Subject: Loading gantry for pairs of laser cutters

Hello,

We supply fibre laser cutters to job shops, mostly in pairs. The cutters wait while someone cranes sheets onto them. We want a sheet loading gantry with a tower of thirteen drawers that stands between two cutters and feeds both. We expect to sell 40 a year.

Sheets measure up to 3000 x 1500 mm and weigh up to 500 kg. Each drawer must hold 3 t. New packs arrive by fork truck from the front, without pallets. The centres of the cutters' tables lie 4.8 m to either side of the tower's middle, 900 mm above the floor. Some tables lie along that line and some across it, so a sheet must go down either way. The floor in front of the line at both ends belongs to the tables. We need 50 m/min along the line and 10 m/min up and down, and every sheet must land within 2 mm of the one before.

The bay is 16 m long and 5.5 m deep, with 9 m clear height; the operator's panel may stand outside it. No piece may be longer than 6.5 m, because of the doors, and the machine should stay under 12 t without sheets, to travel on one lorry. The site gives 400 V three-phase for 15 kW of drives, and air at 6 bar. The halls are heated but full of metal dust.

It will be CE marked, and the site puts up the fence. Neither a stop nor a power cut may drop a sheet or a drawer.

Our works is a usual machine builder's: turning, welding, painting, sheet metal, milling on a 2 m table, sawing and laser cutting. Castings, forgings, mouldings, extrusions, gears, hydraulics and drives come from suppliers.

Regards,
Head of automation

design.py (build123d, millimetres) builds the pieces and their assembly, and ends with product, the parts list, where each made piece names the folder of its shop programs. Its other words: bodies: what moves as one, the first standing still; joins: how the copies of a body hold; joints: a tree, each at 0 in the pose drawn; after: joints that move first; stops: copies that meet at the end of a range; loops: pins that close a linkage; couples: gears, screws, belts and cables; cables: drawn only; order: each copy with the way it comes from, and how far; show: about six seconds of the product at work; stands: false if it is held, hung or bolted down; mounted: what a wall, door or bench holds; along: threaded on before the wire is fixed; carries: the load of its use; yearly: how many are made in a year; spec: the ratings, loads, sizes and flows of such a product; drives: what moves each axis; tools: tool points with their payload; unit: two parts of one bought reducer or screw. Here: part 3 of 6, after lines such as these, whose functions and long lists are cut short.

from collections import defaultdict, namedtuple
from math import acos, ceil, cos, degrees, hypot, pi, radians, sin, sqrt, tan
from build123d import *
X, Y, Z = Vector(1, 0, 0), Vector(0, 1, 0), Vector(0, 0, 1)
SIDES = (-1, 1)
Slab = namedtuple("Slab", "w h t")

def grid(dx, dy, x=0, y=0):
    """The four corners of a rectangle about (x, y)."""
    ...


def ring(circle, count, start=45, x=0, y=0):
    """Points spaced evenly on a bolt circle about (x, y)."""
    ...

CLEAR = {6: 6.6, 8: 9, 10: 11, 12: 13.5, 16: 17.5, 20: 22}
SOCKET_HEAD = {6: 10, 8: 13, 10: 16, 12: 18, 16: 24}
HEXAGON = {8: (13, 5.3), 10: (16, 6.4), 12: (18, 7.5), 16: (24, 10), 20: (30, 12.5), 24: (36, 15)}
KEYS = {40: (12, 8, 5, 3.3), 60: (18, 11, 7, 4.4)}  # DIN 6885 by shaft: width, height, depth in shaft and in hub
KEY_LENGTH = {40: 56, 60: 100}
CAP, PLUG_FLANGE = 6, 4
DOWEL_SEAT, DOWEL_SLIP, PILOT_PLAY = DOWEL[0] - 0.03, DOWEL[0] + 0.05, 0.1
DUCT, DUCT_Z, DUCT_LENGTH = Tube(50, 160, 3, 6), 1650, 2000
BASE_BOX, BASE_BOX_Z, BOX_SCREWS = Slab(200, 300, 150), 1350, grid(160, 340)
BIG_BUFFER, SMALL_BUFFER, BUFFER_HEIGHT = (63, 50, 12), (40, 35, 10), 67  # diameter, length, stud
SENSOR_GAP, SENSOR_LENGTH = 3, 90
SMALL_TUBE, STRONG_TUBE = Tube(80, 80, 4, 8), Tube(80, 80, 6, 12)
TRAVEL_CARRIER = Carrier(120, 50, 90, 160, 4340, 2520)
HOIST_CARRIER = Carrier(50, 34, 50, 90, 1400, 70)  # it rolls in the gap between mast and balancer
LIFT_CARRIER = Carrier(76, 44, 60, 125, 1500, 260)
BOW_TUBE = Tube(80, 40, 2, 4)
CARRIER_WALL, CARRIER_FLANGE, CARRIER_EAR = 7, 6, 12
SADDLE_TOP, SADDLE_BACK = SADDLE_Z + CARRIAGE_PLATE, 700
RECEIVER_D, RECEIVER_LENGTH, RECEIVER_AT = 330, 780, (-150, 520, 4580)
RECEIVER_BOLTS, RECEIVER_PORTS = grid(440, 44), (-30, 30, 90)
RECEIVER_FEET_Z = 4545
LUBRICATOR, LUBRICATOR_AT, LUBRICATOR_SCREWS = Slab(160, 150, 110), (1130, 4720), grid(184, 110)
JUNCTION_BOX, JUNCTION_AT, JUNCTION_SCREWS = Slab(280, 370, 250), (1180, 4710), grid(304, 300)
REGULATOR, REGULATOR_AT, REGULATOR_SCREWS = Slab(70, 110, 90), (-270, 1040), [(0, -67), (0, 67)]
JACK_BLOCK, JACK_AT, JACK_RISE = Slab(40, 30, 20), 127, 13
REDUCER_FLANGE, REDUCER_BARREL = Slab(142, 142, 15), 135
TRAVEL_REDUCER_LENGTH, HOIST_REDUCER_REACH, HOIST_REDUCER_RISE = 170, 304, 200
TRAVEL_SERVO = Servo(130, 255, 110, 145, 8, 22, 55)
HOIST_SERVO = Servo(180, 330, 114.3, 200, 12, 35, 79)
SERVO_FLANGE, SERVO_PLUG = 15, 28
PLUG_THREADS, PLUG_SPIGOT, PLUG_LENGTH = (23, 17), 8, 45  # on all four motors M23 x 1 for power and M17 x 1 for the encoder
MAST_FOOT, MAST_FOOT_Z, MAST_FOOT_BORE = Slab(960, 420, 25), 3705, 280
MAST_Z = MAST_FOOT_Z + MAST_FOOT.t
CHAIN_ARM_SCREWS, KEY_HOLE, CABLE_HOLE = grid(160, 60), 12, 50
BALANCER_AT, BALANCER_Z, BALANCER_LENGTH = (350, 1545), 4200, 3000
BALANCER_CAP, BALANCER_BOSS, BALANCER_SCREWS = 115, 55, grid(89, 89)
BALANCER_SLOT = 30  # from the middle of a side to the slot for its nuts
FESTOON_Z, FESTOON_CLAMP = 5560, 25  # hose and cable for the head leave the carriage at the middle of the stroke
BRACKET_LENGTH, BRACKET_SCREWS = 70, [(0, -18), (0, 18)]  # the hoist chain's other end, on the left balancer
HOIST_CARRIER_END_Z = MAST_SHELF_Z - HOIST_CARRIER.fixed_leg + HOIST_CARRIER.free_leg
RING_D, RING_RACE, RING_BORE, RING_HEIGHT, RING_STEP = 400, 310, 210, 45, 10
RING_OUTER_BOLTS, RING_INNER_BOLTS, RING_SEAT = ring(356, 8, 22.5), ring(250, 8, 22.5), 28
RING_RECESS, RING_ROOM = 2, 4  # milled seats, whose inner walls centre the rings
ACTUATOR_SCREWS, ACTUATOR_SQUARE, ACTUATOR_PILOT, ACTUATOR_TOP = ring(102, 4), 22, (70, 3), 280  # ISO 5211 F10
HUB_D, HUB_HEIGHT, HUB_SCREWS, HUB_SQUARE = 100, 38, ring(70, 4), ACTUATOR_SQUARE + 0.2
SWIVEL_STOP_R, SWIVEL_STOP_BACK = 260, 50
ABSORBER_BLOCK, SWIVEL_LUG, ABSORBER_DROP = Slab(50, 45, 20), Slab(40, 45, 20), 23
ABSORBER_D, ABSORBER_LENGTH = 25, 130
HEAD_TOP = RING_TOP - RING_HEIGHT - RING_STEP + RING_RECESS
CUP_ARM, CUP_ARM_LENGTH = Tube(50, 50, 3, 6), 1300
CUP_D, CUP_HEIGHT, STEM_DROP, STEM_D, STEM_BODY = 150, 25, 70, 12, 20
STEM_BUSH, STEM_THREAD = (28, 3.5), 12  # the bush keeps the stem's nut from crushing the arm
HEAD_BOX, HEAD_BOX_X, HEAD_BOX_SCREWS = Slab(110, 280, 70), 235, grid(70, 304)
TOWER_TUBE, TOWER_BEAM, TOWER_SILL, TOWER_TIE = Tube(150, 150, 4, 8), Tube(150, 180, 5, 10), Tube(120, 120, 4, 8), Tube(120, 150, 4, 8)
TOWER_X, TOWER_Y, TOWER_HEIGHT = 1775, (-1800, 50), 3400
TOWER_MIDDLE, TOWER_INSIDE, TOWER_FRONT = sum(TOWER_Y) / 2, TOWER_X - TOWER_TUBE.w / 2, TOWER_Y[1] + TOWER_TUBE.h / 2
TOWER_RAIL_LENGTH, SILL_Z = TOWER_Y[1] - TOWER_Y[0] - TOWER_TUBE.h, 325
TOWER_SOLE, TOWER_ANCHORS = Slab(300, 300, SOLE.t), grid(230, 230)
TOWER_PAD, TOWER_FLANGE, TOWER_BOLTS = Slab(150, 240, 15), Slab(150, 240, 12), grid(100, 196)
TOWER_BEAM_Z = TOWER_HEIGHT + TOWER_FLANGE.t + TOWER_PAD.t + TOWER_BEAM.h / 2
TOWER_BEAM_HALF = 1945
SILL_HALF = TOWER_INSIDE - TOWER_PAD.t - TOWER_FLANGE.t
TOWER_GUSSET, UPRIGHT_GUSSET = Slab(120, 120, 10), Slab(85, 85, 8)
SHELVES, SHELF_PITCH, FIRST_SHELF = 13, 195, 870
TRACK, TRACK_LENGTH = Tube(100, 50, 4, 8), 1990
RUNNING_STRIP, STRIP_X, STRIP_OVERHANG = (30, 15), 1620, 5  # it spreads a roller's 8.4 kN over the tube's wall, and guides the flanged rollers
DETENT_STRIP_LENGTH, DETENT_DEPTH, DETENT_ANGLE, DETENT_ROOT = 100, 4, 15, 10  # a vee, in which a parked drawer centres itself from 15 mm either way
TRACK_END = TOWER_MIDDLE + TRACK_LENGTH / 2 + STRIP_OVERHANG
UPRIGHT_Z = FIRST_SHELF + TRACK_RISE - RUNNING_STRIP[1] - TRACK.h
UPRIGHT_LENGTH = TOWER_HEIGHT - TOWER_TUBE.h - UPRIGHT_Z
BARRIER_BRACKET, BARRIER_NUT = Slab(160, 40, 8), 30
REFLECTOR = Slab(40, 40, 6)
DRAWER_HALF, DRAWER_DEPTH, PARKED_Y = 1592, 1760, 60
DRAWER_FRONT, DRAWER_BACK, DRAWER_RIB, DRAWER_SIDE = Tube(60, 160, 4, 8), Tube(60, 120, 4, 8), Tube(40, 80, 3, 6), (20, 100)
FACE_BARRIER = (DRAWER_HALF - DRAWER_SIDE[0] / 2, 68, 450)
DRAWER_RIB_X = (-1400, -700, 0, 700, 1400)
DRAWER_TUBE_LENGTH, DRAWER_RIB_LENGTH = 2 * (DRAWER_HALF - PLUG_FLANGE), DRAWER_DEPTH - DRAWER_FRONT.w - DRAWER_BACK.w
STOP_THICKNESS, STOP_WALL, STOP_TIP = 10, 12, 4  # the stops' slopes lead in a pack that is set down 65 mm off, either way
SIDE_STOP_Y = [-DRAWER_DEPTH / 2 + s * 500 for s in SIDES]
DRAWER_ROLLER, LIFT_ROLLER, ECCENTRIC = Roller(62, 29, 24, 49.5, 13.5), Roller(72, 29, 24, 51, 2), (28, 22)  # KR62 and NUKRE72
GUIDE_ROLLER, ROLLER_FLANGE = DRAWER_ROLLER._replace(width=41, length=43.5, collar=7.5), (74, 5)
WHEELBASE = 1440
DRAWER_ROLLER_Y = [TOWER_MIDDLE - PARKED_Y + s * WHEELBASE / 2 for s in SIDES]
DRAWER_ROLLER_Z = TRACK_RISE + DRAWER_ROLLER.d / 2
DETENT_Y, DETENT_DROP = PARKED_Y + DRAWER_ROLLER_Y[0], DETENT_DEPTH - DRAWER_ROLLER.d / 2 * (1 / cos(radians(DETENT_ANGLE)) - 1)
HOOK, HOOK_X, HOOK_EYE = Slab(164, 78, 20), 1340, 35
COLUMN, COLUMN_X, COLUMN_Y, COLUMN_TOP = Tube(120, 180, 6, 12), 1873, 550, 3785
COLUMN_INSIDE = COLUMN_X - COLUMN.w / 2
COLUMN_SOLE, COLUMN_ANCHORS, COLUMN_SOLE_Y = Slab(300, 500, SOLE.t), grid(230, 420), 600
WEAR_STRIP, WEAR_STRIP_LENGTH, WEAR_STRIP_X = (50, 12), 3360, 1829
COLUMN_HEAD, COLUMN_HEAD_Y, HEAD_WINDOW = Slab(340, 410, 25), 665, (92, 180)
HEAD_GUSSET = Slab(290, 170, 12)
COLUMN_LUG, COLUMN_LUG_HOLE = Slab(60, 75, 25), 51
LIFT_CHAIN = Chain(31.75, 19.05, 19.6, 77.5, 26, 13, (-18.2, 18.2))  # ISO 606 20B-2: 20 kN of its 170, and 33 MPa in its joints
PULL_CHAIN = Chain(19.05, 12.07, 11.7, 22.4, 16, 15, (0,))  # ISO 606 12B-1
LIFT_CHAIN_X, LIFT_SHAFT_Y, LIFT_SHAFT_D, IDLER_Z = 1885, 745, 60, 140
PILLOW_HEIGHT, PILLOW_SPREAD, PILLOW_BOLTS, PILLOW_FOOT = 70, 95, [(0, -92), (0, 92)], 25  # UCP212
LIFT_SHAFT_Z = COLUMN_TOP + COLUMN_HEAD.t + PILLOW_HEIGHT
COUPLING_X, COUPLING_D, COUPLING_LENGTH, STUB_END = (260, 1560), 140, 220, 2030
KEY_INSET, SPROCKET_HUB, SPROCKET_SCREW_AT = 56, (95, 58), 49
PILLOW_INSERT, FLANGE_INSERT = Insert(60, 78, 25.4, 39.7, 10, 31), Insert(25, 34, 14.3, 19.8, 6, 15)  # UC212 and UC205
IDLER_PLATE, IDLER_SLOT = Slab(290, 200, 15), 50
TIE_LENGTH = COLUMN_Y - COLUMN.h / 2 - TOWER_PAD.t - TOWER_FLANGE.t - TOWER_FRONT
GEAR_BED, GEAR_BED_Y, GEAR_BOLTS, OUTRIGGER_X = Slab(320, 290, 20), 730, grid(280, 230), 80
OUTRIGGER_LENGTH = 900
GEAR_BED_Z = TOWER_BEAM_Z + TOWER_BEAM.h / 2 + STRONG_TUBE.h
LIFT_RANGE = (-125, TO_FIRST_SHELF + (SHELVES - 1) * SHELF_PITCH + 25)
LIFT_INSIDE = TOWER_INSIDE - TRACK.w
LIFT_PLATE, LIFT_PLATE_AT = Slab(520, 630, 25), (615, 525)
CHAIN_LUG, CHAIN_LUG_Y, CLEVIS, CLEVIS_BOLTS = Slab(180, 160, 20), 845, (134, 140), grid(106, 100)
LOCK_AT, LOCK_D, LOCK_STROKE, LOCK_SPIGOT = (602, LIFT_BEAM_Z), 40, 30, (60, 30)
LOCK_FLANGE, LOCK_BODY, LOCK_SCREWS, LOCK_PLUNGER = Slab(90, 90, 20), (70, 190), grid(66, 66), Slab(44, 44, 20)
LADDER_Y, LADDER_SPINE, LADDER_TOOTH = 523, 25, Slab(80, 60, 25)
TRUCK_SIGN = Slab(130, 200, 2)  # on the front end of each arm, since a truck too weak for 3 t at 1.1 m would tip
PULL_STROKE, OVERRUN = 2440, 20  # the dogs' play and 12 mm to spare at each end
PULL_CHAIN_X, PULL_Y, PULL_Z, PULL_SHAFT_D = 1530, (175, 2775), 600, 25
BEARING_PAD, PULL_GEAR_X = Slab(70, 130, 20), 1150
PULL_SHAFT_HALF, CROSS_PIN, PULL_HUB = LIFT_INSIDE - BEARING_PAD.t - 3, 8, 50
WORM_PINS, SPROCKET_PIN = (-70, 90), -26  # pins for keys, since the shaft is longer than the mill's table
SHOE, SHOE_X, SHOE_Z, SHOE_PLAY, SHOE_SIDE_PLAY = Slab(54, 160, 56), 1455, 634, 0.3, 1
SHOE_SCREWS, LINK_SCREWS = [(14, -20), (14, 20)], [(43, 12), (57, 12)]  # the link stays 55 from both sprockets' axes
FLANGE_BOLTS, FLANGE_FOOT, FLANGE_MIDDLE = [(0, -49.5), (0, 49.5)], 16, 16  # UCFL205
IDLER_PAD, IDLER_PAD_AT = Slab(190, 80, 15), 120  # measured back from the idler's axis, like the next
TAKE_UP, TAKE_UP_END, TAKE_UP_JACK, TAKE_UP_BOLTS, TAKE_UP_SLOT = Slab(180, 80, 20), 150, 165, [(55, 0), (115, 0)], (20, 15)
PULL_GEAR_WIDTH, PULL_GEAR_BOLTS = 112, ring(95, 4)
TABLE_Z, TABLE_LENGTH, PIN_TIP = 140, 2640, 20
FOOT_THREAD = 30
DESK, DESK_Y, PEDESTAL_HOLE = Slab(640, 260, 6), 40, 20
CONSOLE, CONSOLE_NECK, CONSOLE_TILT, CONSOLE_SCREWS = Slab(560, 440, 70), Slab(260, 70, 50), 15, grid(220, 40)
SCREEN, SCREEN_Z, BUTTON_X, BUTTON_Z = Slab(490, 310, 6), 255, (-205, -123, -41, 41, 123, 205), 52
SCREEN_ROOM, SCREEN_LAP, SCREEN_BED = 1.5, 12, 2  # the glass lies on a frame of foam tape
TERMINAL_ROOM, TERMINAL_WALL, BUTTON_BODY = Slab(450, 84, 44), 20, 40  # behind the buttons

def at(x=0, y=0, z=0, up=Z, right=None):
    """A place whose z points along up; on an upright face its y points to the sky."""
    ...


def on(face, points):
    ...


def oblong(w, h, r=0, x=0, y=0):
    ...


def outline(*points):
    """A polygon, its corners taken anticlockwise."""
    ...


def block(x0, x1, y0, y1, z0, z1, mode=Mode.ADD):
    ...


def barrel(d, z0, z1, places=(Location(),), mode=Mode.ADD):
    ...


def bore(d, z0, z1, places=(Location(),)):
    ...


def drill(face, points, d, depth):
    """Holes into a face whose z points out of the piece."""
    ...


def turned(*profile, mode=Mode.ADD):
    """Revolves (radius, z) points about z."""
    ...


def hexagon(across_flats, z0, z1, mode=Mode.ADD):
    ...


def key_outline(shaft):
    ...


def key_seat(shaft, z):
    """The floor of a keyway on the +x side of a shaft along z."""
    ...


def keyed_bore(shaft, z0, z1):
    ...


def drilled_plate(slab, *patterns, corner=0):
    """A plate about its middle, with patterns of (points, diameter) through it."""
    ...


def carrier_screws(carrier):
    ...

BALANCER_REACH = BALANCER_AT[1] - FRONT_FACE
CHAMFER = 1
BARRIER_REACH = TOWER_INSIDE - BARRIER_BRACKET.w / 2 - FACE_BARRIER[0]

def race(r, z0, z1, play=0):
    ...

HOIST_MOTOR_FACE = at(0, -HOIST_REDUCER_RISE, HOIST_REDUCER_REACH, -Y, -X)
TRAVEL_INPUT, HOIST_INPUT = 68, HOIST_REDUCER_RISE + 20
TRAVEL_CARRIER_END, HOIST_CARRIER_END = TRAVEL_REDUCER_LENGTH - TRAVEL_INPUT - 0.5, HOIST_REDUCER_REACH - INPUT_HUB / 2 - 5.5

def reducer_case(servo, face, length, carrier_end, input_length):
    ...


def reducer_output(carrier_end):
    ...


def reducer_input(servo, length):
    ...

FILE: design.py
def make_hoist_reducer():
    half = REDUCER_FLANGE.w / 2
    with BuildPart() as p:
        extrude(Pos(0, 0, HOIST_REDUCER_REACH - half) * oblong(2 * half, 2 * half, 30), 2 * half)  # bevel stage
        barrel(120, -HOIST_REDUCER_RISE, -25, [HOIST_MOTOR_FACE])
        reducer_case(HOIST_SERVO, HOIST_MOTOR_FACE, HOIST_REDUCER_REACH - half, HOIST_CARRIER_END, HOIST_INPUT)
    return p.part


def make_hoist_reducer_output():
    return reducer_output(HOIST_CARRIER_END)


def make_hoist_reducer_input():
    return reducer_input(HOIST_SERVO, HOIST_INPUT)


def circular_plug(d):
    r = d / 2
    with BuildPart() as p:
        turned((0, -PLUG_SPIGOT), (r, -PLUG_SPIGOT), (r, 0), (r + 2.5, 0), (r + 2.5, 16), (r + 1.5, 17), (r + 1.5, PLUG_LENGTH - 8), (r - 0.5, PLUG_LENGTH), (0, PLUG_LENGTH))
    return p.part


def make_motor_plug():
    return circular_plug(PLUG_THREADS[0])


def make_encoder_plug():
    return circular_plug(PLUG_THREADS[1])


def cut_sockets(places):
    for d, place in zip(PLUG_THREADS, places):
        bore(d, -PLUG_SPIGOT - 2, 0, [place])


def tube_plug(tube, through=False):
    """From the end of the tube, outward along z."""
    with BuildPart() as p:
        extrude(oblong(tube.w, tube.h, tube.r), PLUG_FLANGE)
        chamfer(p.faces().sort_by(Axis.Z)[-1].edges(), 2)
        extrude(oblong(tube.w - 2 * tube.wall, tube.h - 2 * tube.wall, tube.r - tube.wall), -14)
        extrude(oblong(tube.w - 2 * tube.wall - 6, tube.h - 2 * tube.wall - 6, 2), -14, both=through, mode=Mode.SUBTRACT)
    return p.part


def make_small_tube_plug():
    return tube_plug(CUP_ARM)


def make_large_tube_plug():
    return tube_plug(STRONG_TUBE)


def make_track_plug():
    return tube_plug(TRACK)


def make_drawer_front_plug():
    return tube_plug(DRAWER_FRONT)


def make_drawer_back_plug():
    return tube_plug(DRAWER_BACK)


def make_duct_bush():
    return tube_plug(DUCT, through=True)


def make_bow_bush():
    return tube_plug(BOW_TUBE, through=True)


def servo_sockets(s):
    """For the power and the encoder plug; they face down."""
    return [at(side * s.frame / 5, s.frame / 2 + SERVO_PLUG, 0.6 * s.length, -Z) for side in SIDES]


def servo(s):
    body = 0.8 * s.length
    with BuildPart() as p:
        barrel(s.pilot, -5, 0)
        extrude(oblong(s.frame, s.frame, 8), SERVO_FLANGE)
        with BuildSketch() as section:
            Rectangle(s.frame, s.frame)
            chamfer(section.vertices(), 0.33 * s.frame)
        extrude(amount=body)
        barrel(s.frame - 4, body - 0.2 * s.length, body)  # brake
        barrel(0.62 * s.frame, body, s.length)  # encoder
        for x, y, z in (socket.position for socket in servo_sockets(s)):
            block(x - 17, x + 17, s.frame / 2 - 10, y + 17, z, z + 36)
        cut_sockets(servo_sockets(s))
        drill(at(z=SERVO_FLANGE), ring(s.circle, 4), CLEAR[s.screw], SERVO_FLANGE)
        bore(s.shaft + 0.1, -5, 30)
        bore(s.frame / 2 + 0.1, 29.95, 0.6 * s.length + 0.05)
    return p.part


def servo_rotor(s):
    with BuildPart() as p:
        barrel(s.shaft, -s.shaft_length, 30)
        barrel(s.frame / 2, 30, 0.6 * s.length)
    return p.part


def make_travel_motor():
    return servo(TRAVEL_SERVO)


def make_travel_rotor():
    return servo_rotor(TRAVEL_SERVO)


def make_hoist_motor():
    return servo(HOIST_SERVO)


def make_hoist_rotor():
    return servo_rotor(HOIST_SERVO)


def buffer(d, length, stud):
    with BuildPart() as p:
        barrel(d, 0, length)
        fillet(p.edges().sort_by(Axis.Z)[-1], 5)
        barrel(stud, -1.4 * stud, 0)
    return p.part


def make_large_buffer():
    return buffer(*BIG_BUFFER)


def make_small_buffer():
    return buffer(*SMALL_BUFFER)


def make_proximity_switch():
    """From its sensing face."""
    with BuildPart() as p:
        barrel(12, 0, SENSOR_LENGTH)
    return p.part


def make_light_barrier():
    """From its lens."""
    with BuildPart() as p:
        barrel(12, 0, SENSOR_LENGTH)
        bore(9, 0, 1)
    return p.part


def make_reflector():
    return drilled_plate(REFLECTOR, corner=4)


def make_truck_sign():
    return drilled_plate(TRUCK_SIGN, corner=5)


LOCK_CHAMBER = 20 - LOCK_BODY[1]


def make_lock_case():
    """From the face that is screwed to the lift plate; its spigot points at the column."""
    with BuildPart() as p:
        extrude(oblong(LOCK_FLANGE.w, LOCK_FLANGE.h, 8), -LOCK_FLANGE.t)
        barrel(LOCK_BODY[0], -LOCK_BODY[1], 0)
        barrel(LOCK_SPIGOT[0] - 0.5, 0, LOCK_SPIGOT[1])
        chamfer(p.edges().sort_by(Axis.Z)[-1], CHAMFER)
        bore(LOCK_D + 0.1, LOCK_CHAMBER, LOCK_SPIGOT[1])
        extrude(Pos(0, 0, LOCK_CHAMBER) * oblong(LOCK_PLUNGER.w + 0.1, LOCK_PLUNGER.h + 0.1), LOCK_PLUNGER.t + LOCK_STROKE, mode=Mode.SUBTRACT)
        drill(at(), LOCK_SCREWS, CLEAR[10], LOCK_FLANGE.t)
    return p.part


def make_lock_bolt():
    """Drawn back by its solenoid."""
    with BuildPart() as p:
        barrel(LOCK_D, LOCK_CHAMBER, LOCK_SPIGOT[1])
        chamfer(p.edges().sort_by(Axis.Z)[-1], CHAMFER)
        extrude(Pos(0, 0, LOCK_CHAMBER) * oblong(LOCK_PLUNGER.w, LOCK_PLUNGER.h), LOCK_PLUNGER.t)
    return p.part


def make_air_receiver():
    """About its middle, along z; its feet and ports face +x."""
    r, half, reach, drop = RECEIVER_D / 2, RECEIVER_LENGTH / 2, SADDLE_BACK - RECEIVER_AT[1], RECEIVER_FEET_Z - RECEIVER_AT[2]
    face = at(reach, drop, 0, X, Z)
    with BuildPart() as p:
        barrel(RECEIVER_D, -half, half)
        fillet(p.edges().filter_by(GeomType.CIRCLE), 0.55 * r)
        for x, _ in RECEIVER_BOLTS[::2]:
            block(0.8 * r, reach, drop - 40, drop + 40, x - 25, x + 25)
        barrel(30, -30, 0, on(face, [(x, 0) for x in RECEIVER_PORTS]))
        barrel(26, 0, r + 8, [at(z=z, up=-X) for z in (-110, 0, 110)])  # plugged spare ports
        bore(RECEIVER_D - 40, -half + 60, half - 60)
        drill(face, RECEIVER_BOLTS, 10, 16)
    return p.part


def eared_box(size, screws, corner=8):
    """A box on a back plate that stands out for its screws."""
    with BuildPart() as p:
        extrude(oblong(size.w, size.h, corner), size.t)
        extrude(oblong(max(size.w, 2 * max(x for x, _ in screws) + 18), max(size.h, 2 * max(y for _, y in screws) + 18), corner), 4)
        drill(at(z=4), screws, CLEAR[6], 4)
    return p.part


def make_connector_box():
    return eared_box(BASE_BOX, BOX_SCREWS)


def make_junction_box():
    w, h, t = JUNCTION_BOX
    with BuildPart() as p:
        add(eared_box(JUNCTION_BOX, JUNCTION_SCREWS))
        with BuildSketch(Plane.XY.offset(t - 25)):  # the seam of its lid
            Rectangle(w, h)
            RectangleRounded(w - 6, h - 6, 5, mode=Mode.SUBTRACT)
        extrude(amount=3, mode=Mode.SUBTRACT)
        barrel(14, t, t + 4, on(at(), grid(w - 36, h - 36)))  # the lid's screws
    return p.part


def make_air_regulator():
    return eared_box(REGULATOR, REGULATOR_SCREWS)


def make_head_box():
    return eared_box(HEAD_BOX, HEAD_BOX_SCREWS)


def make_lift_box():
    return eared_box(HEAD_BOX, HEAD_BOX_SCREWS)


def make_ejector_block():
    return eared_box(HEAD_BOX, HEAD_BOX_SCREWS, 3)


def make_lubricator():
    with BuildPart() as p:
        add(eared_box(LUBRICATOR._replace(t=50), LUBRICATOR_SCREWS))
        barrel(0.7 * LUBRICATOR.h, 0, LUBRICATOR.t - 15)
        barrel(0.35 * LUBRICATOR.h, 0, LUBRICATOR.t)
    return p.part


def carrier_band(c, h):
    """The side view of an energy chain h thick: down from the origin, round toward +y, and up again."""
    with BuildSketch() as s:
        with Locations((c.radius, -c.fixed_leg)):
            Circle(c.radius + h / 2)
            Circle(c.radius - h / 2, mode=Mode.SUBTRACT)
            Rectangle(4 * c.radius, 2 * c.radius, align=(Align.CENTER, Align.MIN), mode=Mode.SUBTRACT)
        add(oblong(h, c.fixed_leg, y=-c.fixed_leg / 2))
        add(oblong(h, c.free_leg, x=2 * c.radius, y=c.free_leg / 2 - c.fixed_leg))
    return Plane.YZ * s.sketch


def energy_chain(c):
    """Drawn as it lies, in one piece, with the openings between its cross bars"""
    inside = c.w - 2 * CARRIER_WALL
    links = [at(0, y, (k + 0.5) * c.link - c.fixed_leg) for y, leg in ((0, c.fixed_leg), (2 * c.radius, c.free_leg)) for k in range(int(leg / c.link))]
    with BuildPart() as p:
        extrude(carrier_band(c, c.h), c.w / 2, both=True)
        block(-c.w / 2 - 2 * CARRIER_EAR, c.w / 2 + 2 * CARRIER_EAR, -c.h / 2, c.h / 2, -CARRIER_FLANGE, 0)
        extrude(carrier_band(c, c.h - 2 * CARRIER_WALL), inside / 2, both=True, mode=Mode.SUBTRACT)
        with Locations(*links):
            Box(inside, c.h, c.link / 2, mode=Mode.SUBTRACT)
        drill(at(), carrier_screws(c), CLEAR[6], CARRIER_FLANGE)
    return p.part


def make_travel_energy_chain():
    return energy_chain(TRAVEL_CARRIER)


def make_hoist_energy_chain():
    return energy_chain(HOIST_CARRIER)


def make_lift_energy_chain():
    return energy_chain(LIFT_CARRIER)


BALANCER_SIDE = BALANCER_CAP - 5
SLOT_NUT = at(BALANCER_SLOT, -BALANCER_SIDE / 2, FESTOON_Z - BALANCER_Z, -Y)
BRACKET_SEAT = at(BALANCER_SIDE / 2, BALANCER_SLOT, HOIST_CARRIER_END_Z - BRACKET_LENGTH / 2 - BALANCER_Z, X)


def make_balancer():
    with BuildPart() as p:
        extrude(oblong(BALANCER_SIDE, BALANCER_SIDE, 18), BALANCER_LENGTH)
        for z in (0, BALANCER_LENGTH - 60):
            extrude(Pos(0, 0, z) * oblong(BALANCER_CAP, BALANCER_CAP, 8), 60)
        barrel(BALANCER_BOSS, -38, 0)
        bore(100.1, 60, BALANCER_LENGTH - 60)
        bore(25.1, -38, 60)
        drill(at(up=-Z), BALANCER_SCREWS, 10, 18)
        drill(SLOT_NUT, [(0, 0)], 6, 10)
        drill(BRACKET_SEAT, BRACKET_SCREWS, 6, 10)
    return p.part


def make_festoon_clamp():
    """From the balancer's side, where its stud takes a slot nut."""
    eye = at(z=BALANCER_REACH - CABLE_HOLE - BALANCER_SIDE / 2, up=Y)
    with BuildPart() as p:
        barrel(6, -8, 0)
        barrel(18, 0, eye.position.Z)
        barrel(42, -FESTOON_CLAMP / 2, FESTOON_CLAMP / 2, [eye])
        bore(30, -FESTOON_CLAMP, FESTOON_CLAMP, [eye])
    return p.part


def make_balancer_rod():
    """From the foot of its floating joint."""
    piston = BALANCER_Z + BALANCER_LENGTH - 200 - MAST_Z
    with BuildPart() as p:
        barrel(50, 0, 110)
        barrel(25, 0, piston)
        barrel(100, piston, piston + 50)
        drill(at(up=-Z), [(0, 0)], 20, 30)
    return p.part


def make_slewing_ring_outer():
    """From its top face."""
    with BuildPart() as p:
        turned((RING_D / 2, 0), (RING_D / 2, -RING_HEIGHT), *race(RING_RACE / 2, -RING_HEIGHT, -RING_STEP, 0.05), (RING_RACE / 2 + 0.05, -0.5), (RING_RACE / 2 + 0.55, 0))
        drill(at(), RING_OUTER_BOLTS, CLEAR[16], RING_HEIGHT)
        drill(at(z=-RING_SEAT), RING_OUTER_BOLTS, SOCKET_HEAD[16] + 2, RING_HEIGHT)
    return p.part


def make_slewing_ring_inner():
    low = -RING_HEIGHT - RING_STEP
    with BuildPart() as p:
        turned((RING_BORE / 2, -RING_STEP), (RING_BORE / 2, low + 0.5), (RING_BORE / 2 + 0.5, low), (RING_RACE / 2, low), *race(RING_RACE / 2, -RING_HEIGHT, -RING_STEP))
        drill(at(z=low, up=-Z), RING_INNER_BOLTS, 12, 24)
    return p.part


def make_swivel_actuator():
    with BuildPart() as p:
        with BuildSketch():
            Circle(135)
            add(outline((-55, 0), (45, -140), (140, -140), (140, 140), (45, 140)), mode=Mode.INTERSECT)
            Circle(58)
        extrude(amount=220)
        barrel(90, 220, ACTUATOR_TOP)  # valve and switch box
        barrel(75, 20, 270, on(at(), [(-38, s * 84) for s in SIDES]))  # air-over-oil tanks
        barrel(ACTUATOR_PILOT[0] - PILOT_PLAY, -ACTUATOR_PILOT[1], 0)
        chamfer(p.edges().sort_by(Axis.Z)[0], 0.5)
        bore(32.1, -ACTUATOR_PILOT[1], 30)
        bore(70.1, 29.95, 190.05)
        drill(at(up=-Z), ACTUATOR_SCREWS, 10, 18)
    return p.part


def make_swivel_vane():
    hub_top = HEAD_TOP - RING_RECESS + HUB_HEIGHT - MAST_FOOT_Z
    with BuildPart() as p:
        barrel(70, 30, 190)
        barrel(32, hub_top + 2, 30)
        extrude(Pos(0, 0, hub_top + 2) * oblong(ACTUATOR_SQUARE, ACTUATOR_SQUARE, 3), -32)
        chamfer(p.faces().sort_by(Axis.Z)[0].edges(), 2)
    return p.part


ABSORBER_NOSE = SWIVEL_STOP_BACK - SWIVEL_LUG.t / 2


def make_shock_absorber():
    """Pressed in, from its nose."""
    with BuildPart() as p:
        barrel(ABSORBER_D - 4, 0, 10)
        barrel(ABSORBER_D, 10, ABSORBER_LENGTH)
        hexagon(32, ABSORBER_NOSE + ABSORBER_BLOCK.t, ABSORBER_NOSE + ABSORBER_BLOCK.t + 8)  # lock nut
    return p.part


def make_stem_guide():
    """From the arm's underside."""
    with BuildPart() as p:
        hexagon(HEXAGON[20][0], -8, 0)
        barrel(STEM_BODY, 0, CUP_ARM.h + 16)
        bore(STEM_D + 0.1, -8, CUP_ARM.h + 16)
    return p.part


def make_sprung_stem():
    with BuildPart() as p:
        barrel(STEM_D, -STEM_DROP - STEM_THREAD, CUP_ARM.h + 36)
        barrel(19, CUP_ARM.h + 16, CUP_ARM.h + 30)  # retaining nut
        barrel(18, -STEM_DROP, -8)  # cushioning spring
        barrel(28, -STEM_DROP, -STEM_DROP + 26)  # head with the hose port
    return p.part


def make_suction_cup():
    r = CUP_D / 2
    with BuildPart() as p:
        turned((0, -16), (0.6 * r, -16), (r - 3, -CUP_HEIGHT), (r, -CUP_HEIGHT), (0.75 * r, -9), (0.4 * r, -3), (0.3 * r, 0), (0, 0))
        drill(at(), [(0, 0)], STEM_D, STEM_THREAD + 1)
    return p.part


PROBE_DROP = CUP_ARM.h + CUP_HEIGHT  # from its stem down to the lips of the cups


def make_air_nozzle():
    """Its slot stands beside the edge of the held sheet, and blows under it."""
    with BuildPart() as p:
        barrel(20, 11 - PROBE_DROP, 0)
        block(-20, 20, -18, 10, -PROBE_DROP - 5, 11 - PROBE_DROP)
        drill(at(), [(0, 0)], STEM_D, STEM_THREAD + 1)
    return p.part


def make_double_sheet_sensor():
    with BuildPart() as p:
        barrel(42, -PROBE_DROP, 0)
        drill(at(), [(0, 0)], STEM_D, STEM_THREAD + 1)
    return p.part


def track_roller(r):
    """From the face that it is bolted to; stud, spacer and tyre are drawn as one"""
    barrel(r.stud, r.collar - r.length, 0)
    barrel(r.stud + 12, 0, r.collar)
    barrel(r.d, r.collar, r.collar + r.width)
    hexagon(10, r.collar + r.width - 6, r.collar + r.width, Mode.SUBTRACT)

def make_drawer_roller():
    with BuildPart() as p:
        track_roller(DRAWER_ROLLER)
    return p.part


def make_guide_roller():
    r, (d, t) = GUIDE_ROLLER, ROLLER_FLANGE
    with BuildPart() as p:
        for z in (r.collar, r.collar + r.width - t):
            barrel(d, z, z + t)
        track_roller(r)
    return p.part


def make_lift_roller():
    with BuildPart() as p:
        track_roller(LIFT_ROLLER)
        barrel(ECCENTRIC[0], -ECCENTRIC[1], 0)
    return p.part


def chain_radius(c):
    return c.pitch / (2 * sin(pi / c.teeth))


def sprocket_rim(c):
    """Teeth between two shoulders, on which the link plates lie."""
    r = chain_radius(c)
    with BuildSketch() as s:
        Circle(r + 0.35 * c.roller)
        with PolarLocations(r, c.teeth):
            Circle(0.51 * c.roller, mode=Mode.SUBTRACT)
            Polygon((0, -0.5 * c.roller), (c.roller, -1.1 * c.roller), (c.roller, 1.1 * c.roller), (0, 0.5 * c.roller), align=None, mode=Mode.SUBTRACT)
    for z in c.rows:
        extrude(Pos(0, 0, z) * s.sketch, 0.46 * c.inner, both=True)
    barrel(2 * r - c.plate, -c.width / 2, c.width / 2)


def roller_chain(c, span):
    """A loop round wheels at the origin and at y = span: bands of plates, with rollers between them on the straight runs."""
    r = chain_radius(c)
    clear = sqrt((r + c.roller) ** 2 - r**2)
    rollers = [at(s * r, clear + k * c.pitch) for s in SIDES for k in range(int((span - 2 * clear) / c.pitch) + 1)]
    edges = [-c.width / 2, *[z + s * c.inner / 2 for z in c.rows for s in SIDES], c.width / 2]
    with BuildSketch() as band:
        with Locations((0, span / 2)):
            SlotCenterToCenter(span, 2 * r + c.plate, rotation=90)
            SlotCenterToCenter(span, 2 * r - c.plate, rotation=90, mode=Mode.SUBTRACT)
    with BuildPart() as p:
        for z0, z1 in zip(edges[::2], edges[1::2]):
            extrude(Pos(0, 0, z0) * band.sketch, z1 - z0)
        barrel(c.roller, edges[1], edges[-2], rollers)
    return p.part


def idler_wheel(c, d):
    with BuildPart() as p:
        sprocket_rim(c)
        turned((0, c.width / 2), (0, -c.width / 2), *race(d / 2 + 7, -c.width / 2, c.width / 2, 0.05), mode=Mode.SUBTRACT)
    return p.part


def idler_hub(c, d, reach):
    with BuildPart() as p:
        turned((d / 2 + 0.1, reach), (d / 2 + 0.1, -c.width / 2 - 2), (d / 2 + 7, -c.width / 2 - 2), *race(d / 2 + 7, -c.width / 2, c.width / 2),
               (d / 2 + 7, c.width / 2 + 1), (d / 2 + 14, c.width / 2 + 1), (d / 2 + 14, reach))
    return p.part


LIFT_IDLER_REACH, PULL_IDLER_REACH = COLUMN_X + COLUMN.w / 2 - LIFT_CHAIN_X, LIFT_INSIDE - IDLER_PAD.t - TAKE_UP.t - PULL_CHAIN_X


def make_lift_chain():
    return roller_chain(LIFT_CHAIN, LIFT_SHAFT_Z - IDLER_Z)


SPROCKET_SCREW = at(-SPROCKET_HUB[0] / 2, 0, SPROCKET_SCREW_AT, -X)


def make_lift_sprocket():
    with BuildPart() as p:
        sprocket_rim(LIFT_CHAIN)
        barrel(SPROCKET_HUB[0], -KEY_LENGTH[LIFT_SHAFT_D] / 2, SPROCKET_HUB[1])
        keyed_bore(LIFT_SHAFT_D, -KEY_LENGTH[LIFT_SHAFT_D] / 2, SPROCKET_HUB[1])
        drill(SPROCKET_SCREW, [(0, 0)], 10, SPROCKET_HUB[0] / 2)
    return p.part


def make_lift_idler():
    return idler_wheel(LIFT_CHAIN, 20)


def make_lift_idler_hub():
    return idler_hub(LIFT_CHAIN, 20, LIFT_IDLER_REACH)


def make_chain_anchor():
    """From the face that meets the lug. It takes both ends of the chain on pins, with a screw that levels the lift and a sprung switch; drawn as a fork"""
    depth = CHAIN_LUG_Y - LIFT_SHAFT_Y - chain_radius(LIFT_CHAIN)
    with BuildPart() as p:
        extrude(oblong(*CLEVIS, 5), depth + LIFT_CHAIN.plate / 2)
        block(-LIFT_CHAIN.width / 2 - 0.2, LIFT_CHAIN.width / 2 + 0.2, -CLEVIS[1], CLEVIS[1], depth - LIFT_CHAIN.plate / 2 - 0.2, depth + LIFT_CHAIN.plate, Mode.SUBTRACT)
        drill(at(up=-Z), CLEVIS_BOLTS, 12, 24)
    return p.part


def make_pull_chain():
    return roller_chain(PULL_CHAIN, PULL_Y[1] - PULL_Y[0])


def make_pull_sprocket():
    pin = SPROCKET_PIN
    with BuildPart() as p:
        sprocket_rim(PULL_CHAIN)
        barrel(PULL_HUB, pin - 14, 0)
        bore(PULL_SHAFT_D, pin - 14, PULL_CHAIN.width)
        drill(at(PULL_HUB / 2, 0, pin, X), [(0, 0)], CROSS_PIN, PULL_HUB)
    return p.part


def make_pull_idler():
    return idler_wheel(PULL_CHAIN, 16)


def make_pull_idler_hub():
    return idler_hub(PULL_CHAIN, 16, PULL_IDLER_REACH)


LINK_THICKNESS = PULL_CHAIN_X - PULL_CHAIN.width / 2 - 0.1 - SHOE_X - SHOE.w
LINK_Y = sum(y for y, _ in LINK_SCREWS) / 2


def make_attachment_link():
    """An attachment link of the pull chain; only its lug is drawn"""
    return drilled_plate(Slab(30, 20, LINK_THICKNESS), ([(y - LINK_Y, 0) for y, _ in LINK_SCREWS], 6), corner=3)


def insert_screw(i):
    return at(i.outside / 2, 0, i.screw_at, X)


def insert_ring(i):
    """From the middle of its race; the longer end carries the set screw."""
    with BuildPart() as p:
        turned((i.d / 2, i.front), (i.d / 2, -i.back), *race(i.outside / 2, -i.back, i.back), (i.outside / 2, i.front))
        drill(insert_screw(i), [(0, 0)], i.screw, i.outside / 2)
    return p.part


def cut_insert_seat(i, place):
    revolve(place * (Plane.XZ * outline((0, i.back), (0, -i.back), *race(i.outside / 2, -i.back, i.back, 0.05))), Axis(place), mode=Mode.SUBTRACT)


def make_pillow_block():
    """From the middle of its base, with the shaft along x."""
    axis = at(z=PILLOW_HEIGHT, up=X)
    with BuildPart() as p:
        extrude(oblong(70, 241, 12), PILLOW_FOOT)
        barrel(136, -22, 22, [axis])
        block(-22, 22, -60, 60, 0, PILLOW_HEIGHT)
        cut_insert_seat(PILLOW_INSERT, axis)
        drill(at(z=PILLOW_FOOT), PILLOW_BOLTS, 19, PILLOW_FOOT)
    return p.part


def make_pillow_insert():
    return insert_ring(PILLOW_INSERT)


def make_flange_bearing():
    with BuildPart() as p:
        with BuildSketch():
            SlotOverall(130, 32, rotation=90)
            Circle(34)
        extrude(amount=FLANGE_FOOT)
        barrel(64, 0, 27)
        bore(30, 0, 4)
        cut_insert_seat(FLANGE_INSERT, at(z=FLANGE_MIDDLE))
        drill(at(z=FLANGE_FOOT), FLANGE_BOLTS, 16, FLANGE_FOOT)
    return p.part


def make_flange_insert():
    return insert_ring(FLANGE_INSERT)


def make_shaft_coupling():
    half = COUPLING_LENGTH / 2
    with BuildPart() as p:
        barrel(COUPLING_D, -half + 25, half - 25)
        barrel(COUPLING_D - 35, -half, half)
        keyed_bore(LIFT_SHAFT_D, -half, half)
    return p.part


# The lift's gearmotor is measured from its output shaft, which lies along x; the motor points to the rear.
GEAR_FOOT = LIFT_SHAFT_Z - GEAR_BED_Z - GEAR_BED.t
GEAR_CASE_BACK, LIFT_FRAME = 250, 300
GEAR_MOTOR_AXIS = at(0, -GEAR_CASE_BACK, -30, -Y)
GEAR_FOOT_BOLTS = [(x, y + GEAR_BED_Y - LIFT_SHAFT_Y) for x, y in GEAR_BOLTS]


def make_lift_gearbox():
    with BuildPart() as p:
        extrude(Plane.YZ * oblong(GEAR_CASE_BACK + 130, GEAR_FOOT + 130, 50, (130 - GEAR_CASE_BACK) / 2, (130 - GEAR_FOOT) / 2), 115, both=True)
        extrude(Pos(0, GEAR_BED_Y - LIFT_SHAFT_Y, -GEAR_FOOT) * oblong(GEAR_BED.w, GEAR_BED.h, 10), 25)
        barrel(170, -135, 135, [at(up=X)])
        bore(LIFT_SHAFT_D + 0.1, -135, 135, [at(up=X)])
        bore(220.1, -40.05, 40.05, [at(up=X)])
        bore(40.1, -GEAR_CASE_BACK + 60, 0, [GEAR_MOTOR_AXIS])
        drill(at(z=25 - GEAR_FOOT), GEAR_FOOT_BOLTS, CLEAR[16], 25)
    return p.part


LIFT_SOCKETS = [at(185, 0, 180 - s * 25, X) for s in SIDES]


def make_lift_motor():
    """From the gearbox's back, along z."""
    with BuildPart() as p:
        barrel(270, 0, 20)
        barrel(230, 20, LIFT_FRAME)
        with Locations((0, 0, LIFT_FRAME / 2 + 10)), PolarLocations(120, 24):
            Box(24, 5, LIFT_FRAME - 60)
        block(110, 185, -70, 70, 110, 250)  # terminal box
        cut_sockets(LIFT_SOCKETS)
        bore(40.1, 0, 60)
        bore(130.1, 59.95, 260.05)
    return p.part


def make_lift_brake():
    """Brake, encoder and fan under their cowl."""
    with BuildPart() as p:
        barrel(260, LIFT_FRAME, 560)
        fillet(p.edges().sort_by(Axis.Z)[-1], 30)
    return p.part


def make_lift_rotor():
    with BuildPart() as p:
        barrel(40, 110 - GEAR_CASE_BACK, 60)
        barrel(130, 60, 260)
    return p.part


def make_lift_gear_shaft():
    half = COUPLING_X[0] - 1
    with BuildPart() as p:
        barrel(LIFT_SHAFT_D, -half, half)
        barrel(220, -40, 40)  # last gear
        for s in SIDES:
            extrude(key_seat(LIFT_SHAFT_D, s * (half - KEY_INSET)) * key_outline(LIFT_SHAFT_D), KEYS[LIFT_SHAFT_D][1])
    return p.part


PULL_WORM = 70
WORM_AXIS = at(PULL_WORM, 0, 0, -Y)
PULL_SOCKETS = [at(PULL_WORM + s * 20, -250, 120) for s in SIDES]


def make_pull_gearmotor():
    """From its hollow shaft, which lies along z; the motor hangs toward -y."""
    half = PULL_GEAR_WIDTH / 2
    with BuildPart() as p:
        barrel(150, -half, half)
        barrel(90, -75, 150, [WORM_AXIS])
        barrel(160, 150, 430, [WORM_AXIS])
        block(PULL_WORM - 45, PULL_WORM + 45, -300, -200, 60, 120)  # terminal box
        cut_sockets(PULL_SOCKETS)
        bore(45.1, -half, half)
        bore(100.1, -20.05, 20.05)
        bore(39.1, -50.05, 180, [WORM_AXIS])
        bore(48, -30, 30, [WORM_AXIS])
        bore(90.1, 179.95, 320.05, [WORM_AXIS])
        drill(at(z=half), PULL_GEAR_BOLTS, 8, 16)
    return p.part


def make_pull_rotor():
    with BuildPart() as p:
        barrel(39, -50, 180)  # worm
        barrel(90, 180, 320)
    return p.part


def make_pull_worm_wheel():
    with BuildPart() as p:
        barrel(45, *WORM_PINS)
        barrel(PULL_HUB, -12, 12, [at(z=z) for z in WORM_PINS])
        barrel(100, -20, 20)
        bore(PULL_SHAFT_D, WORM_PINS[0] - 12, WORM_PINS[1] + 12)
        drill(at(PULL_HUB / 2, up=X), [(0, z) for z in WORM_PINS], CROSS_PIN, PULL_HUB)
    return p.part


LEVEL_FOOT = TABLE_Z - SMALL_TUBE.h / 2


def make_levelling_foot():
    with BuildPart() as p:
        turned((0, 0), (45, 0), (45, 6), (14, 22), (8, 22), (8, LEVEL_FOOT + FOOT_THREAD), (0, LEVEL_FOOT + FOOT_THREAD))
        hexagon(HEXAGON[16][0], LEVEL_FOOT - 13, LEVEL_FOOT)  # lock nut
    return p.part


# The console is measured from the middle of its neck's underside; it faces +y.
CONSOLE_FACE = Pos(0, 0, CONSOLE_NECK.t) * Rot(CONSOLE_TILT, 0, 0) * at(0, CONSOLE.t / 2, 0, Y)


def make_console():
    with BuildPart() as p:
        extrude(oblong(CONSOLE_NECK.w, CONSOLE_NECK.h - 8, 10), CONSOLE_NECK.t + 12)
        extrude(CONSOLE_FACE * oblong(CONSOLE.w, CONSOLE.h, 25, y=CONSOLE.h / 2), -CONSOLE.t)
        extrude(CONSOLE_FACE * oblong(SCREEN.w + 2 * SCREEN_ROOM, SCREEN.h + 2 * SCREEN_ROOM, 5 + SCREEN_ROOM, y=SCREEN_Z), -SCREEN.t - SCREEN_BED, mode=Mode.SUBTRACT)
        extrude(CONSOLE_FACE * Pos(0, BUTTON_Z, -TERMINAL_WALL) * oblong(TERMINAL_ROOM.w, TERMINAL_ROOM.h, 5), -TERMINAL_ROOM.t, mode=Mode.SUBTRACT)
        drill(CONSOLE_FACE, [(x, BUTTON_Z) for x in BUTTON_X], 22, TERMINAL_WALL)
        drill(at(up=-Z), [(0, 0)], PEDESTAL_HOLE, CONSOLE_NECK.t + 20)
        drill(at(up=-Z), CONSOLE_SCREWS, 6, 14)
    return p.part


def make_touch_screen():
    with BuildPart() as p:
        extrude(oblong(SCREEN.w, SCREEN.h, 5), -SCREEN.t)
    return p.part


def make_screen_gasket():
    with BuildPart() as p:
        with BuildSketch():
            RectangleRounded(SCREEN.w, SCREEN.h, 5)
            RectangleRounded(SCREEN.w - 2 * SCREEN_LAP, SCREEN.h - 2 * SCREEN_LAP, 5, mode=Mode.SUBTRACT)
        extrude(amount=-SCREEN_BED)
    return p.part


def push_button(height):
    with BuildPart() as p:
        barrel(40, 0, height)
        fillet(p.edges().sort_by(Axis.Z)[-1], 5)
        barrel(22, -BUTTON_BODY, 0)
    return p.part


def make_mode_button():
    return push_button(12)


def make_start_button():
    return push_button(12)


def make_stop_button():
    return push_button(28)


# ---------------------------------------------------------------- where each copy stands, and the order of assembly

PLACES, BODIES, JOINS = defaultdict(list), defaultdict(list, frame=[]), []


def listed(things):
    return list(things) if isinstance(things, (list, tuple)) else [things]


def join(firsts, seconds, how):
    JOINS.extend([a, b, how] for a in listed(firsts) for b in listed(seconds))


class Bench:
    """A sub-assembly. It names the copies that are put on it, and keeps the steps in their order."""

    def __init__(self, name, body="frame", origin=Location()):
        self.name, self.body, self.origin, self.steps = name, body, origin, []

    def add(self, piece, place, body=None):
        PLACES[piece].append(self.origin * place)
        name = f"{piece}-{len(PLACES[piece])}"
        BODIES[body or self.body].append(name)
        return name

    def step(self, names, way=Z, travel=150, **words):
        way = Plane(self.origin).from_local_coords(way) - self.origin.position
        words = words or ({"from": [round(v, 6) for v in way], "travel": travel} if self.steps else {})
        self.steps.append({"put": listed(names), **words})

    def fit(self, piece, places, way=None, travel=150, body=None, **joins):
        """One step. The copies come from way, or else along their own z."""
        names = [self.add(piece, place, body) for place in listed(places)]
        self.step(names, Plane(listed(places)[0]).z_dir if way is None else way, travel)
        for how, others in joins.items():
            join(names, others, how)
        return names if isinstance(places, list) else names[0]

    def unit(self, way, travel, *parts):
        """The parts of a bought unit, each as (piece, place, body)."""
        names = [self.add(*part) for part in parts]
        self.step(names, way, travel)
        return names

    def screws(self, piece, places, body=None):
        return self.fit(piece, places, travel=int(piece.rpartition("x")[2]) + 1, body=body)

    def screws_aside(self, piece, places, aside, body=None):
        """Screws that come in from the side before they go into their holes."""
        out = Plane(self.origin * listed(places)[0]).z_dir * (int(piece.rpartition("x")[2]) + 1)
        self.step([self.add(piece, place, body) for place in listed(places)], path=[[round(v, 3) for v in move] for move in (out, aside)])

    def take(self, other, way=Z, travel=150, **words):
        self.steps.append({"group": other.name, "steps": other.steps}) if self.steps else self.steps.extend(other.steps)
        if "group" in self.steps[-1] and self.steps[-1]["group"] == other.name:
            self.step("@" + other.name, way, travel, **words)


site = Bench("site")
BOLTED_DOWN = []


def anchor(soles, places, middle):
    """Left of the middle, then right of it."""
    BOLTED_DOWN.extend(listed(soles))
    for s in SIDES:
        names = [site.add("Anchor", place) for place in places if s * (place.position.X - middle) > 0]
        site.step(names, path=[[0, 0, 70], [s * 300, 0, 0]])
        BOLTED_DOWN.extend(names)


def cap_ends(bench, piece, tube, place, length, outward=150):
    for end in (place * at(up=-Z), place * at(z=length)):
        bench.fit(piece, end, travel=outward, weld=tube)


OPEN_ENDS = []  # plugged when all is welded and painted


def plug_ends(bench, piece, tube, place, length=None):
    """The tube's first end, and with a length its other end too."""
    for end in [place * at(up=-Z)] + ([place * at(z=length)] if length else []):
        OPEN_ENDS.append((piece, bench.origin * end, bench.body, tube))


def plug_tubes():
    alike = defaultdict(list)
    for piece, end, body, tube in OPEN_ENDS:
        alike[piece, body, tuple(round(v) for v in Plane(end).z_dir)].append((end, tube))
    OPEN_ENDS.clear()
    for (piece, body, _), ends in alike.items():
        for plug, (_, tube) in zip(site.fit(piece, [end for end, _ in ends], travel=15, body=body), ends):
            join(plug, tube, "press")


def sensor(bench, piece, face, nut_at):
    """Screwed through a plate and locked by its nut."""
    bench.fit(piece, face, travel=nut_at + 5)
    bench.fit("Thin nut M12", face * Pos(0, 0, nut_at), travel=SENSOR_LENGTH - nut_at + 2)


def jack_block(bench, frame, reach, plate):
    bench.fit("Jack block", frame * at(reach, 0, JACK_BLOCK.h / 2, X), Plane(frame).z_dir, weld=plate)


def jack_screw(bench, name, body, frame, reach, tip, length):
    """With its lock nut, through a block at reach along the frame's x; it bears on what ends at tip."""
    b, outside = Bench(name + " jack screw", body, frame * Pos(0, 0, JACK_RISE)), reach + JACK_BLOCK.t
    b.fit(f"Bolt M10x{length}", at(tip + length, up=X))
    b.fit("Thin nut M10", at(outside, up=X), -X, length)
    bench.take(b, Plane(frame).x_dir, outside - tip + 1)


def tower_side(s):
    b, x = Bench(f"tower side {s:+}"), s * TOWER_X
    rear = b.fit("Tower post", at(x, TOWER_Y[0], TOWER_SOLE.t))
    rails = b.fit("Side rail", [at(x, TOWER_Y[0] + TOWER_TUBE.h / 2, z, Y) for z in (SILL_Z, TOWER_HEIGHT - TOWER_TUBE.h / 2)], weld=rear)
    front = b.fit("Tower post", at(x, TOWER_Y[1], TOWER_SOLE.t), Y, weld=rails)
    soles = []
    for y, post, k in zip(TOWER_Y, (rear, front), (1, -1)):
        soles.append(b.fit("Tower sole", at(x, y), -Z, weld=post))
        b.fit("Tower flange", at(x, y, TOWER_HEIGHT, right=Y), weld=post)
        corner = at(x + s * 55 + k * TOWER_GUSSET.t / 2, y + k * TOWER_TUBE.h / 2, TOWER_HEIGHT - TOWER_TUBE.h, -k * X, k * Y)
        b.fit("Tower gusset", corner, s * X, weld=[post, rails[1]])
    b.fit("Tower pad", at(s * TOWER_INSIDE, TOWER_Y[0], SILL_Z, -s * X), weld=rear)
    upright = b.fit("Tower upright", at(s * (TOWER_INSIDE + SMALL_TUBE.w / 2), TOWER_MIDDLE, UPRIGHT_Z), s * X, 200, weld=rails[1])
    for k in SIDES:
        corner = at(s * (TOWER_INSIDE + SMALL_TUBE.w / 2) + k * UPRIGHT_GUSSET.t / 2, TOWER_MIDDLE + k * SMALL_TUBE.h / 2, TOWER_HEIGHT - TOWER_TUBE.h, -k * X, k * Y)
        b.fit("Upright gusset", corner, s * X, weld=[upright, rails[1]])
    levels = [UPRIGHT_Z + TRACK.h / 2 + k * SHELF_PITCH for k in range(SHELVES)]
    places = [at(s * (TOWER_INSIDE - TRACK.w / 2), TOWER_MIDDLE - TRACK_LENGTH / 2, z, Y) for z in levels]
    tracks = b.fit("Drawer track", places, -s * X, weld=[rear, upright, front])
    strips = [b.fit(piece, [at(s * STRIP_X, y, z + (TRACK.h + RUNNING_STRIP[1]) / 2, Y) for z in levels], -s * X)
              for piece, y in (("Track strip", DETENT_Y + DETENT_STRIP_LENGTH / 2), ("Detent strip", DETENT_Y))]
    noses = b.fit("Strip nose", [at(s * STRIP_X, TRACK_END, z + TRACK.h / 2, Z, -Y) for z in levels], -s * X)
    for track, place, *running in zip(tracks, places, *strips, noses):
        join(running, track, "weld")
        plug_ends(b, "Track plug", track, place, TRACK_LENGTH)
    place = at(s * (LIFT_INSIDE - CUP_ARM.w / 2), PARKED_Y - DRAWER_DEPTH - OVERRUN - CUP_ARM.h / 2, UPRIGHT_Z)
    plug_ends(b, "Small tube plug", b.fit("Stop bar", place, -s * X, weld=tracks[::3]), place, UPRIGHT_LENGTH)
    if s > 0:
        b.fit("Chain shelf", LIFT_CARRIER_PLACE, X, weld=front)
        b.fit("Barrier bracket", Pos(BARRIER_REACH, 0, -BARRIER_NUT) * Pos(FACE_BARRIER), -X, weld=front)
        sensor(b, "Light barrier", at(*FACE_BARRIER, -Z), BARRIER_NUT)
    site.take(b, s * X)
    anchor(soles, [place for y in TOWER_Y for place in on(at(x, y, TOWER_SOLE.t), TOWER_ANCHORS)], x)
    return strips


def tower_beams():
    b = Bench("sill")
    sill = b.fit("Tower sill", at(-SILL_HALF, TOWER_Y[0], SILL_Z, X))
    for s in SIDES:
        b.fit("Tower flange", at(s * SILL_HALF, TOWER_Y[0], SILL_Z, s * X), weld=sill)
    site.take(b, -Y, 250)
    for s in SIDES:
        site.screws("Bolt M12x25", on(at(s * SILL_HALF, TOWER_Y[0], SILL_Z, -s * X), TOWER_BOLTS))
    for y in TOWER_Y:
        b, place = Bench(f"tower beam {y}"), at(CAP - TOWER_BEAM_HALF, y, TOWER_BEAM_Z, X)
        beam = b.fit("Tower beam", place)
        cap_ends(b, "Tower beam cap", beam, place, 2 * (TOWER_BEAM_HALF - CAP))
        b.fit("Tower pad", [at(s * TOWER_X, y, TOWER_HEIGHT + TOWER_FLANGE.t, right=Y) for s in SIDES], -Z, weld=beam)
        if y == TOWER_Y[1]:
            for s in SIDES:
                tie = b.fit("Column tie", at(s * COLUMN_X, TOWER_FRONT, TOWER_BEAM_Z, Y), weld=beam)
                b.fit("Tower flange", at(s * COLUMN_X, TOWER_FRONT + TIE_LENGTH, TOWER_BEAM_Z, Y), weld=tie)
            outriggers = []
            for s in SIDES:
                place = at(s * OUTRIGGER_X, y - TOWER_BEAM.w / 2, GEAR_BED_Z - STRONG_TUBE.h / 2, Y)
                outriggers.append(b.fit("Outrigger", place, Z, weld=beam))
                plug_ends(b, "Large tube plug", outriggers[-1], place, OUTRIGGER_LENGTH)
            b.fit("Gearmotor bed", at(0, GEAR_BED_Y, GEAR_BED_Z), weld=outriggers)
            b.fit("Reflector", at(*FACE_BARRIER[:2], TOWER_BEAM_Z - TOWER_BEAM.h / 2, -Z), glue=beam)
        site.take(b)
        site.screws("Bolt M12x25", [place for s in SIDES for place in on(at(s * TOWER_X, y, TOWER_HEIGHT, -Z, Y), TOWER_BOLTS)])


def drawer(name, body, origin):
    b, inner = Bench(name, body, origin), DRAWER_BACK.w - DRAWER_DEPTH
    back_place, front_place = (at(-DRAWER_TUBE_LENGTH / 2, y - tube.w / 2, tube.h / 2, X) for y, tube in ((inner, DRAWER_BACK), (0, DRAWER_FRONT)))
    back = b.fit("Drawer back", back_place)
    between = [b.add("Drawer side", at(s * (DRAWER_HALF - DRAWER_SIDE[0] / 2), inner, DRAWER_SIDE[1] / 2, Y)) for s in SIDES]
    between += [b.add("Drawer rib", at(x, inner, DRAWER_RIB.h / 2, Y)) for x in DRAWER_RIB_X]
    b.step(between, Y)
    front = b.fit("Drawer front", front_place, Y)
    join(between, [back, front], "weld")
    b.fit("Drawer hook", [at(s * HOOK_X, HOOK_EYE) for s in SIDES], Y, weld=front)
    for x, rib in zip(DRAWER_RIB_X[::4], between[2::4]):
        for k, y, tube in ((1, inner, back), (-1, -DRAWER_FRONT.w, front)):
            b.fit("Pack stop", at(x - k * STOP_THICKNESS / 2, y, DRAWER_RIB.h, k * X), Z, weld=[rib, tube])
    rollers = []
    for s, side, piece in zip(SIDES, between, ("Drawer roller", "Guide roller")):
        b.fit("Side stop", [at(s * (DRAWER_HALF - DRAWER_SIDE[0]), y - s * STOP_THICKNESS / 2, 0, s * Y) for y in SIDE_STOP_Y], Z, 200, weld=side)
        seats = [at(s * DRAWER_HALF, y, DRAWER_ROLLER_Z, s * X) for y in DRAWER_ROLLER_Y]
        rollers.append(b.fit(piece, seats, travel=40))
        b.fit("Thin nut M24", [seat * at(z=-DRAWER_SIDE[0], up=-Z) for seat in seats], travel=20)
    for piece, tube, place in (("Drawer back plug", back, back_place), ("Drawer front plug", front, front_place)):
        for end in (place * at(up=-Z), place * at(z=DRAWER_TUBE_LENGTH)):
            b.fit(piece, end, travel=20, press=tube)
    return b, rollers


def parked_drawers(tracks):
    """Each leans back a little about its front rollers, since its rear ones sit in the detents."""
    axle = Pos(0, DRAWER_ROLLER_Y[1], DRAWER_ROLLER_Z)
    lean = axle * Rot(degrees(DETENT_DROP / WHEELBASE), 0, 0) * axle.inverse()
    for k in range(1, SHELVES):
        b, rollers = drawer(f"drawer {k}", "frame", Pos(0, PARKED_Y, FIRST_SHELF + k * SHELF_PITCH) * lean)
        site.take(b, path=[[0, 0, DETENT_DEPTH], [0, DRAWER_DEPTH + 200, 0]])
        for (rear, front), (strips, detents) in zip(rollers, tracks):
            join(front, strips[k], "rests")
            join(rear, detents[k], "rests")


def buffer_seat(lug_place, lug, hole, upward):
    return lug_place * at(0, hole - lug.h / 2, lug.t if upward else 0, Z if upward else -Z)


def lift_column(s):
    b, x = Bench(f"column {s:+}"), s * COLUMN_X
    column = b.fit("Lift column", at(x, COLUMN_Y, COLUMN_SOLE.t))
    for k in SIDES:
        b.fit("Wear strip", at(s * WEAR_STRIP_X, COLUMN_Y + k * (COLUMN.h + WEAR_STRIP[1]) / 2, COLUMN_SOLE.t), k * Y, weld=column)
    sole = b.fit("Column sole", at(x, COLUMN_SOLE_Y), -Z, weld=column)
    head = b.fit("Column head", at(s * LIFT_CHAIN_X, COLUMN_HEAD_Y, COLUMN_TOP), weld=column)
    for k in SIDES:
        b.fit("Head gusset", at(x + k * (COLUMN.w + HEAD_GUSSET.t) / 2 - HEAD_GUSSET.t / 2, COLUMN_Y, COLUMN_TOP, X), k * X, 250, weld=[column, head])
    b.fit("Tower pad", at(x, COLUMN_Y - COLUMN.h / 2, TOWER_BEAM_Z, -Y), weld=column)
    b.fit("Idler plate", at(x + s * (COLUMN.w + IDLER_PLATE.t) / 2 - IDLER_PLATE.t / 2, LIFT_SHAFT_Y, IDLER_Z, X), s * X, weld=[column, sole])
    b.fit("Lock ladder", at(s * (COLUMN_INSIDE - LADDER_TOOTH.t / 2) - LADDER_TOOTH.t / 2, LADDER_Y, 0, X), -s * X, weld=column)
    plate_ends = [LIFT_PLATE_AT[1] + k * LIFT_PLATE.h / 2 + end for k, end in zip(SIDES, LIFT_RANGE)]
    lugs = [at(s * (COLUMN_INSIDE - COLUMN_LUG.h / 2), COLUMN_Y, z, right=s * Y) for z in (plate_ends[0] - SMALL_BUFFER[1] - COLUMN_LUG.t, plate_ends[1] + SMALL_BUFFER[1])]
    b.fit("Column lug", lugs, -s * X, weld=column)
    buffers = [b.fit("Small buffer", buffer_seat(lug, COLUMN_LUG, COLUMN_LUG_HOLE, k < 0), travel=20) for k, lug in zip(SIDES, lugs)]
    axle = at(s * LIFT_CHAIN_X, LIFT_SHAFT_Y, IDLER_Z, s * X)
    b.unit(Y, 250, ("Lift idler", axle, f"lift idler {s:+}"), ("Lift idler hub", axle))
    b.screws("Bolt M20x130", axle * at(z=-LIFT_CHAIN.width / 2 - 2, up=-Z))
    b.fit("Nut M20", axle * at(z=LIFT_IDLER_REACH + IDLER_PLATE.t), travel=40)
    site.take(b, s * X, 250)
    site.screws("Bolt M12x25", on(at(x, TOWER_FRONT + TIE_LENGTH, TOWER_BEAM_Z, -Y), TOWER_BOLTS))
    anchor(sole, on(at(x, COLUMN_SOLE_Y, COLUMN_SOLE.t), COLUMN_ANCHORS), x)
    return buffers


def keyed(name, piece, place, shaft, keys, key_piece, body):
    b = Bench(name, body)
    copy = b.fit(piece, place)
    b.fit(key_piece, [place * key_seat(shaft, z) for z in keys], travel=30)
    return b, copy


LIFT_MOTOR, PULL_MOTOR = Pos(0, LIFT_SHAFT_Y, LIFT_SHAFT_Z) * GEAR_MOTOR_AXIS, at(PULL_GEAR_X, PULL_Y[0], PULL_Z, X) * WORM_AXIS
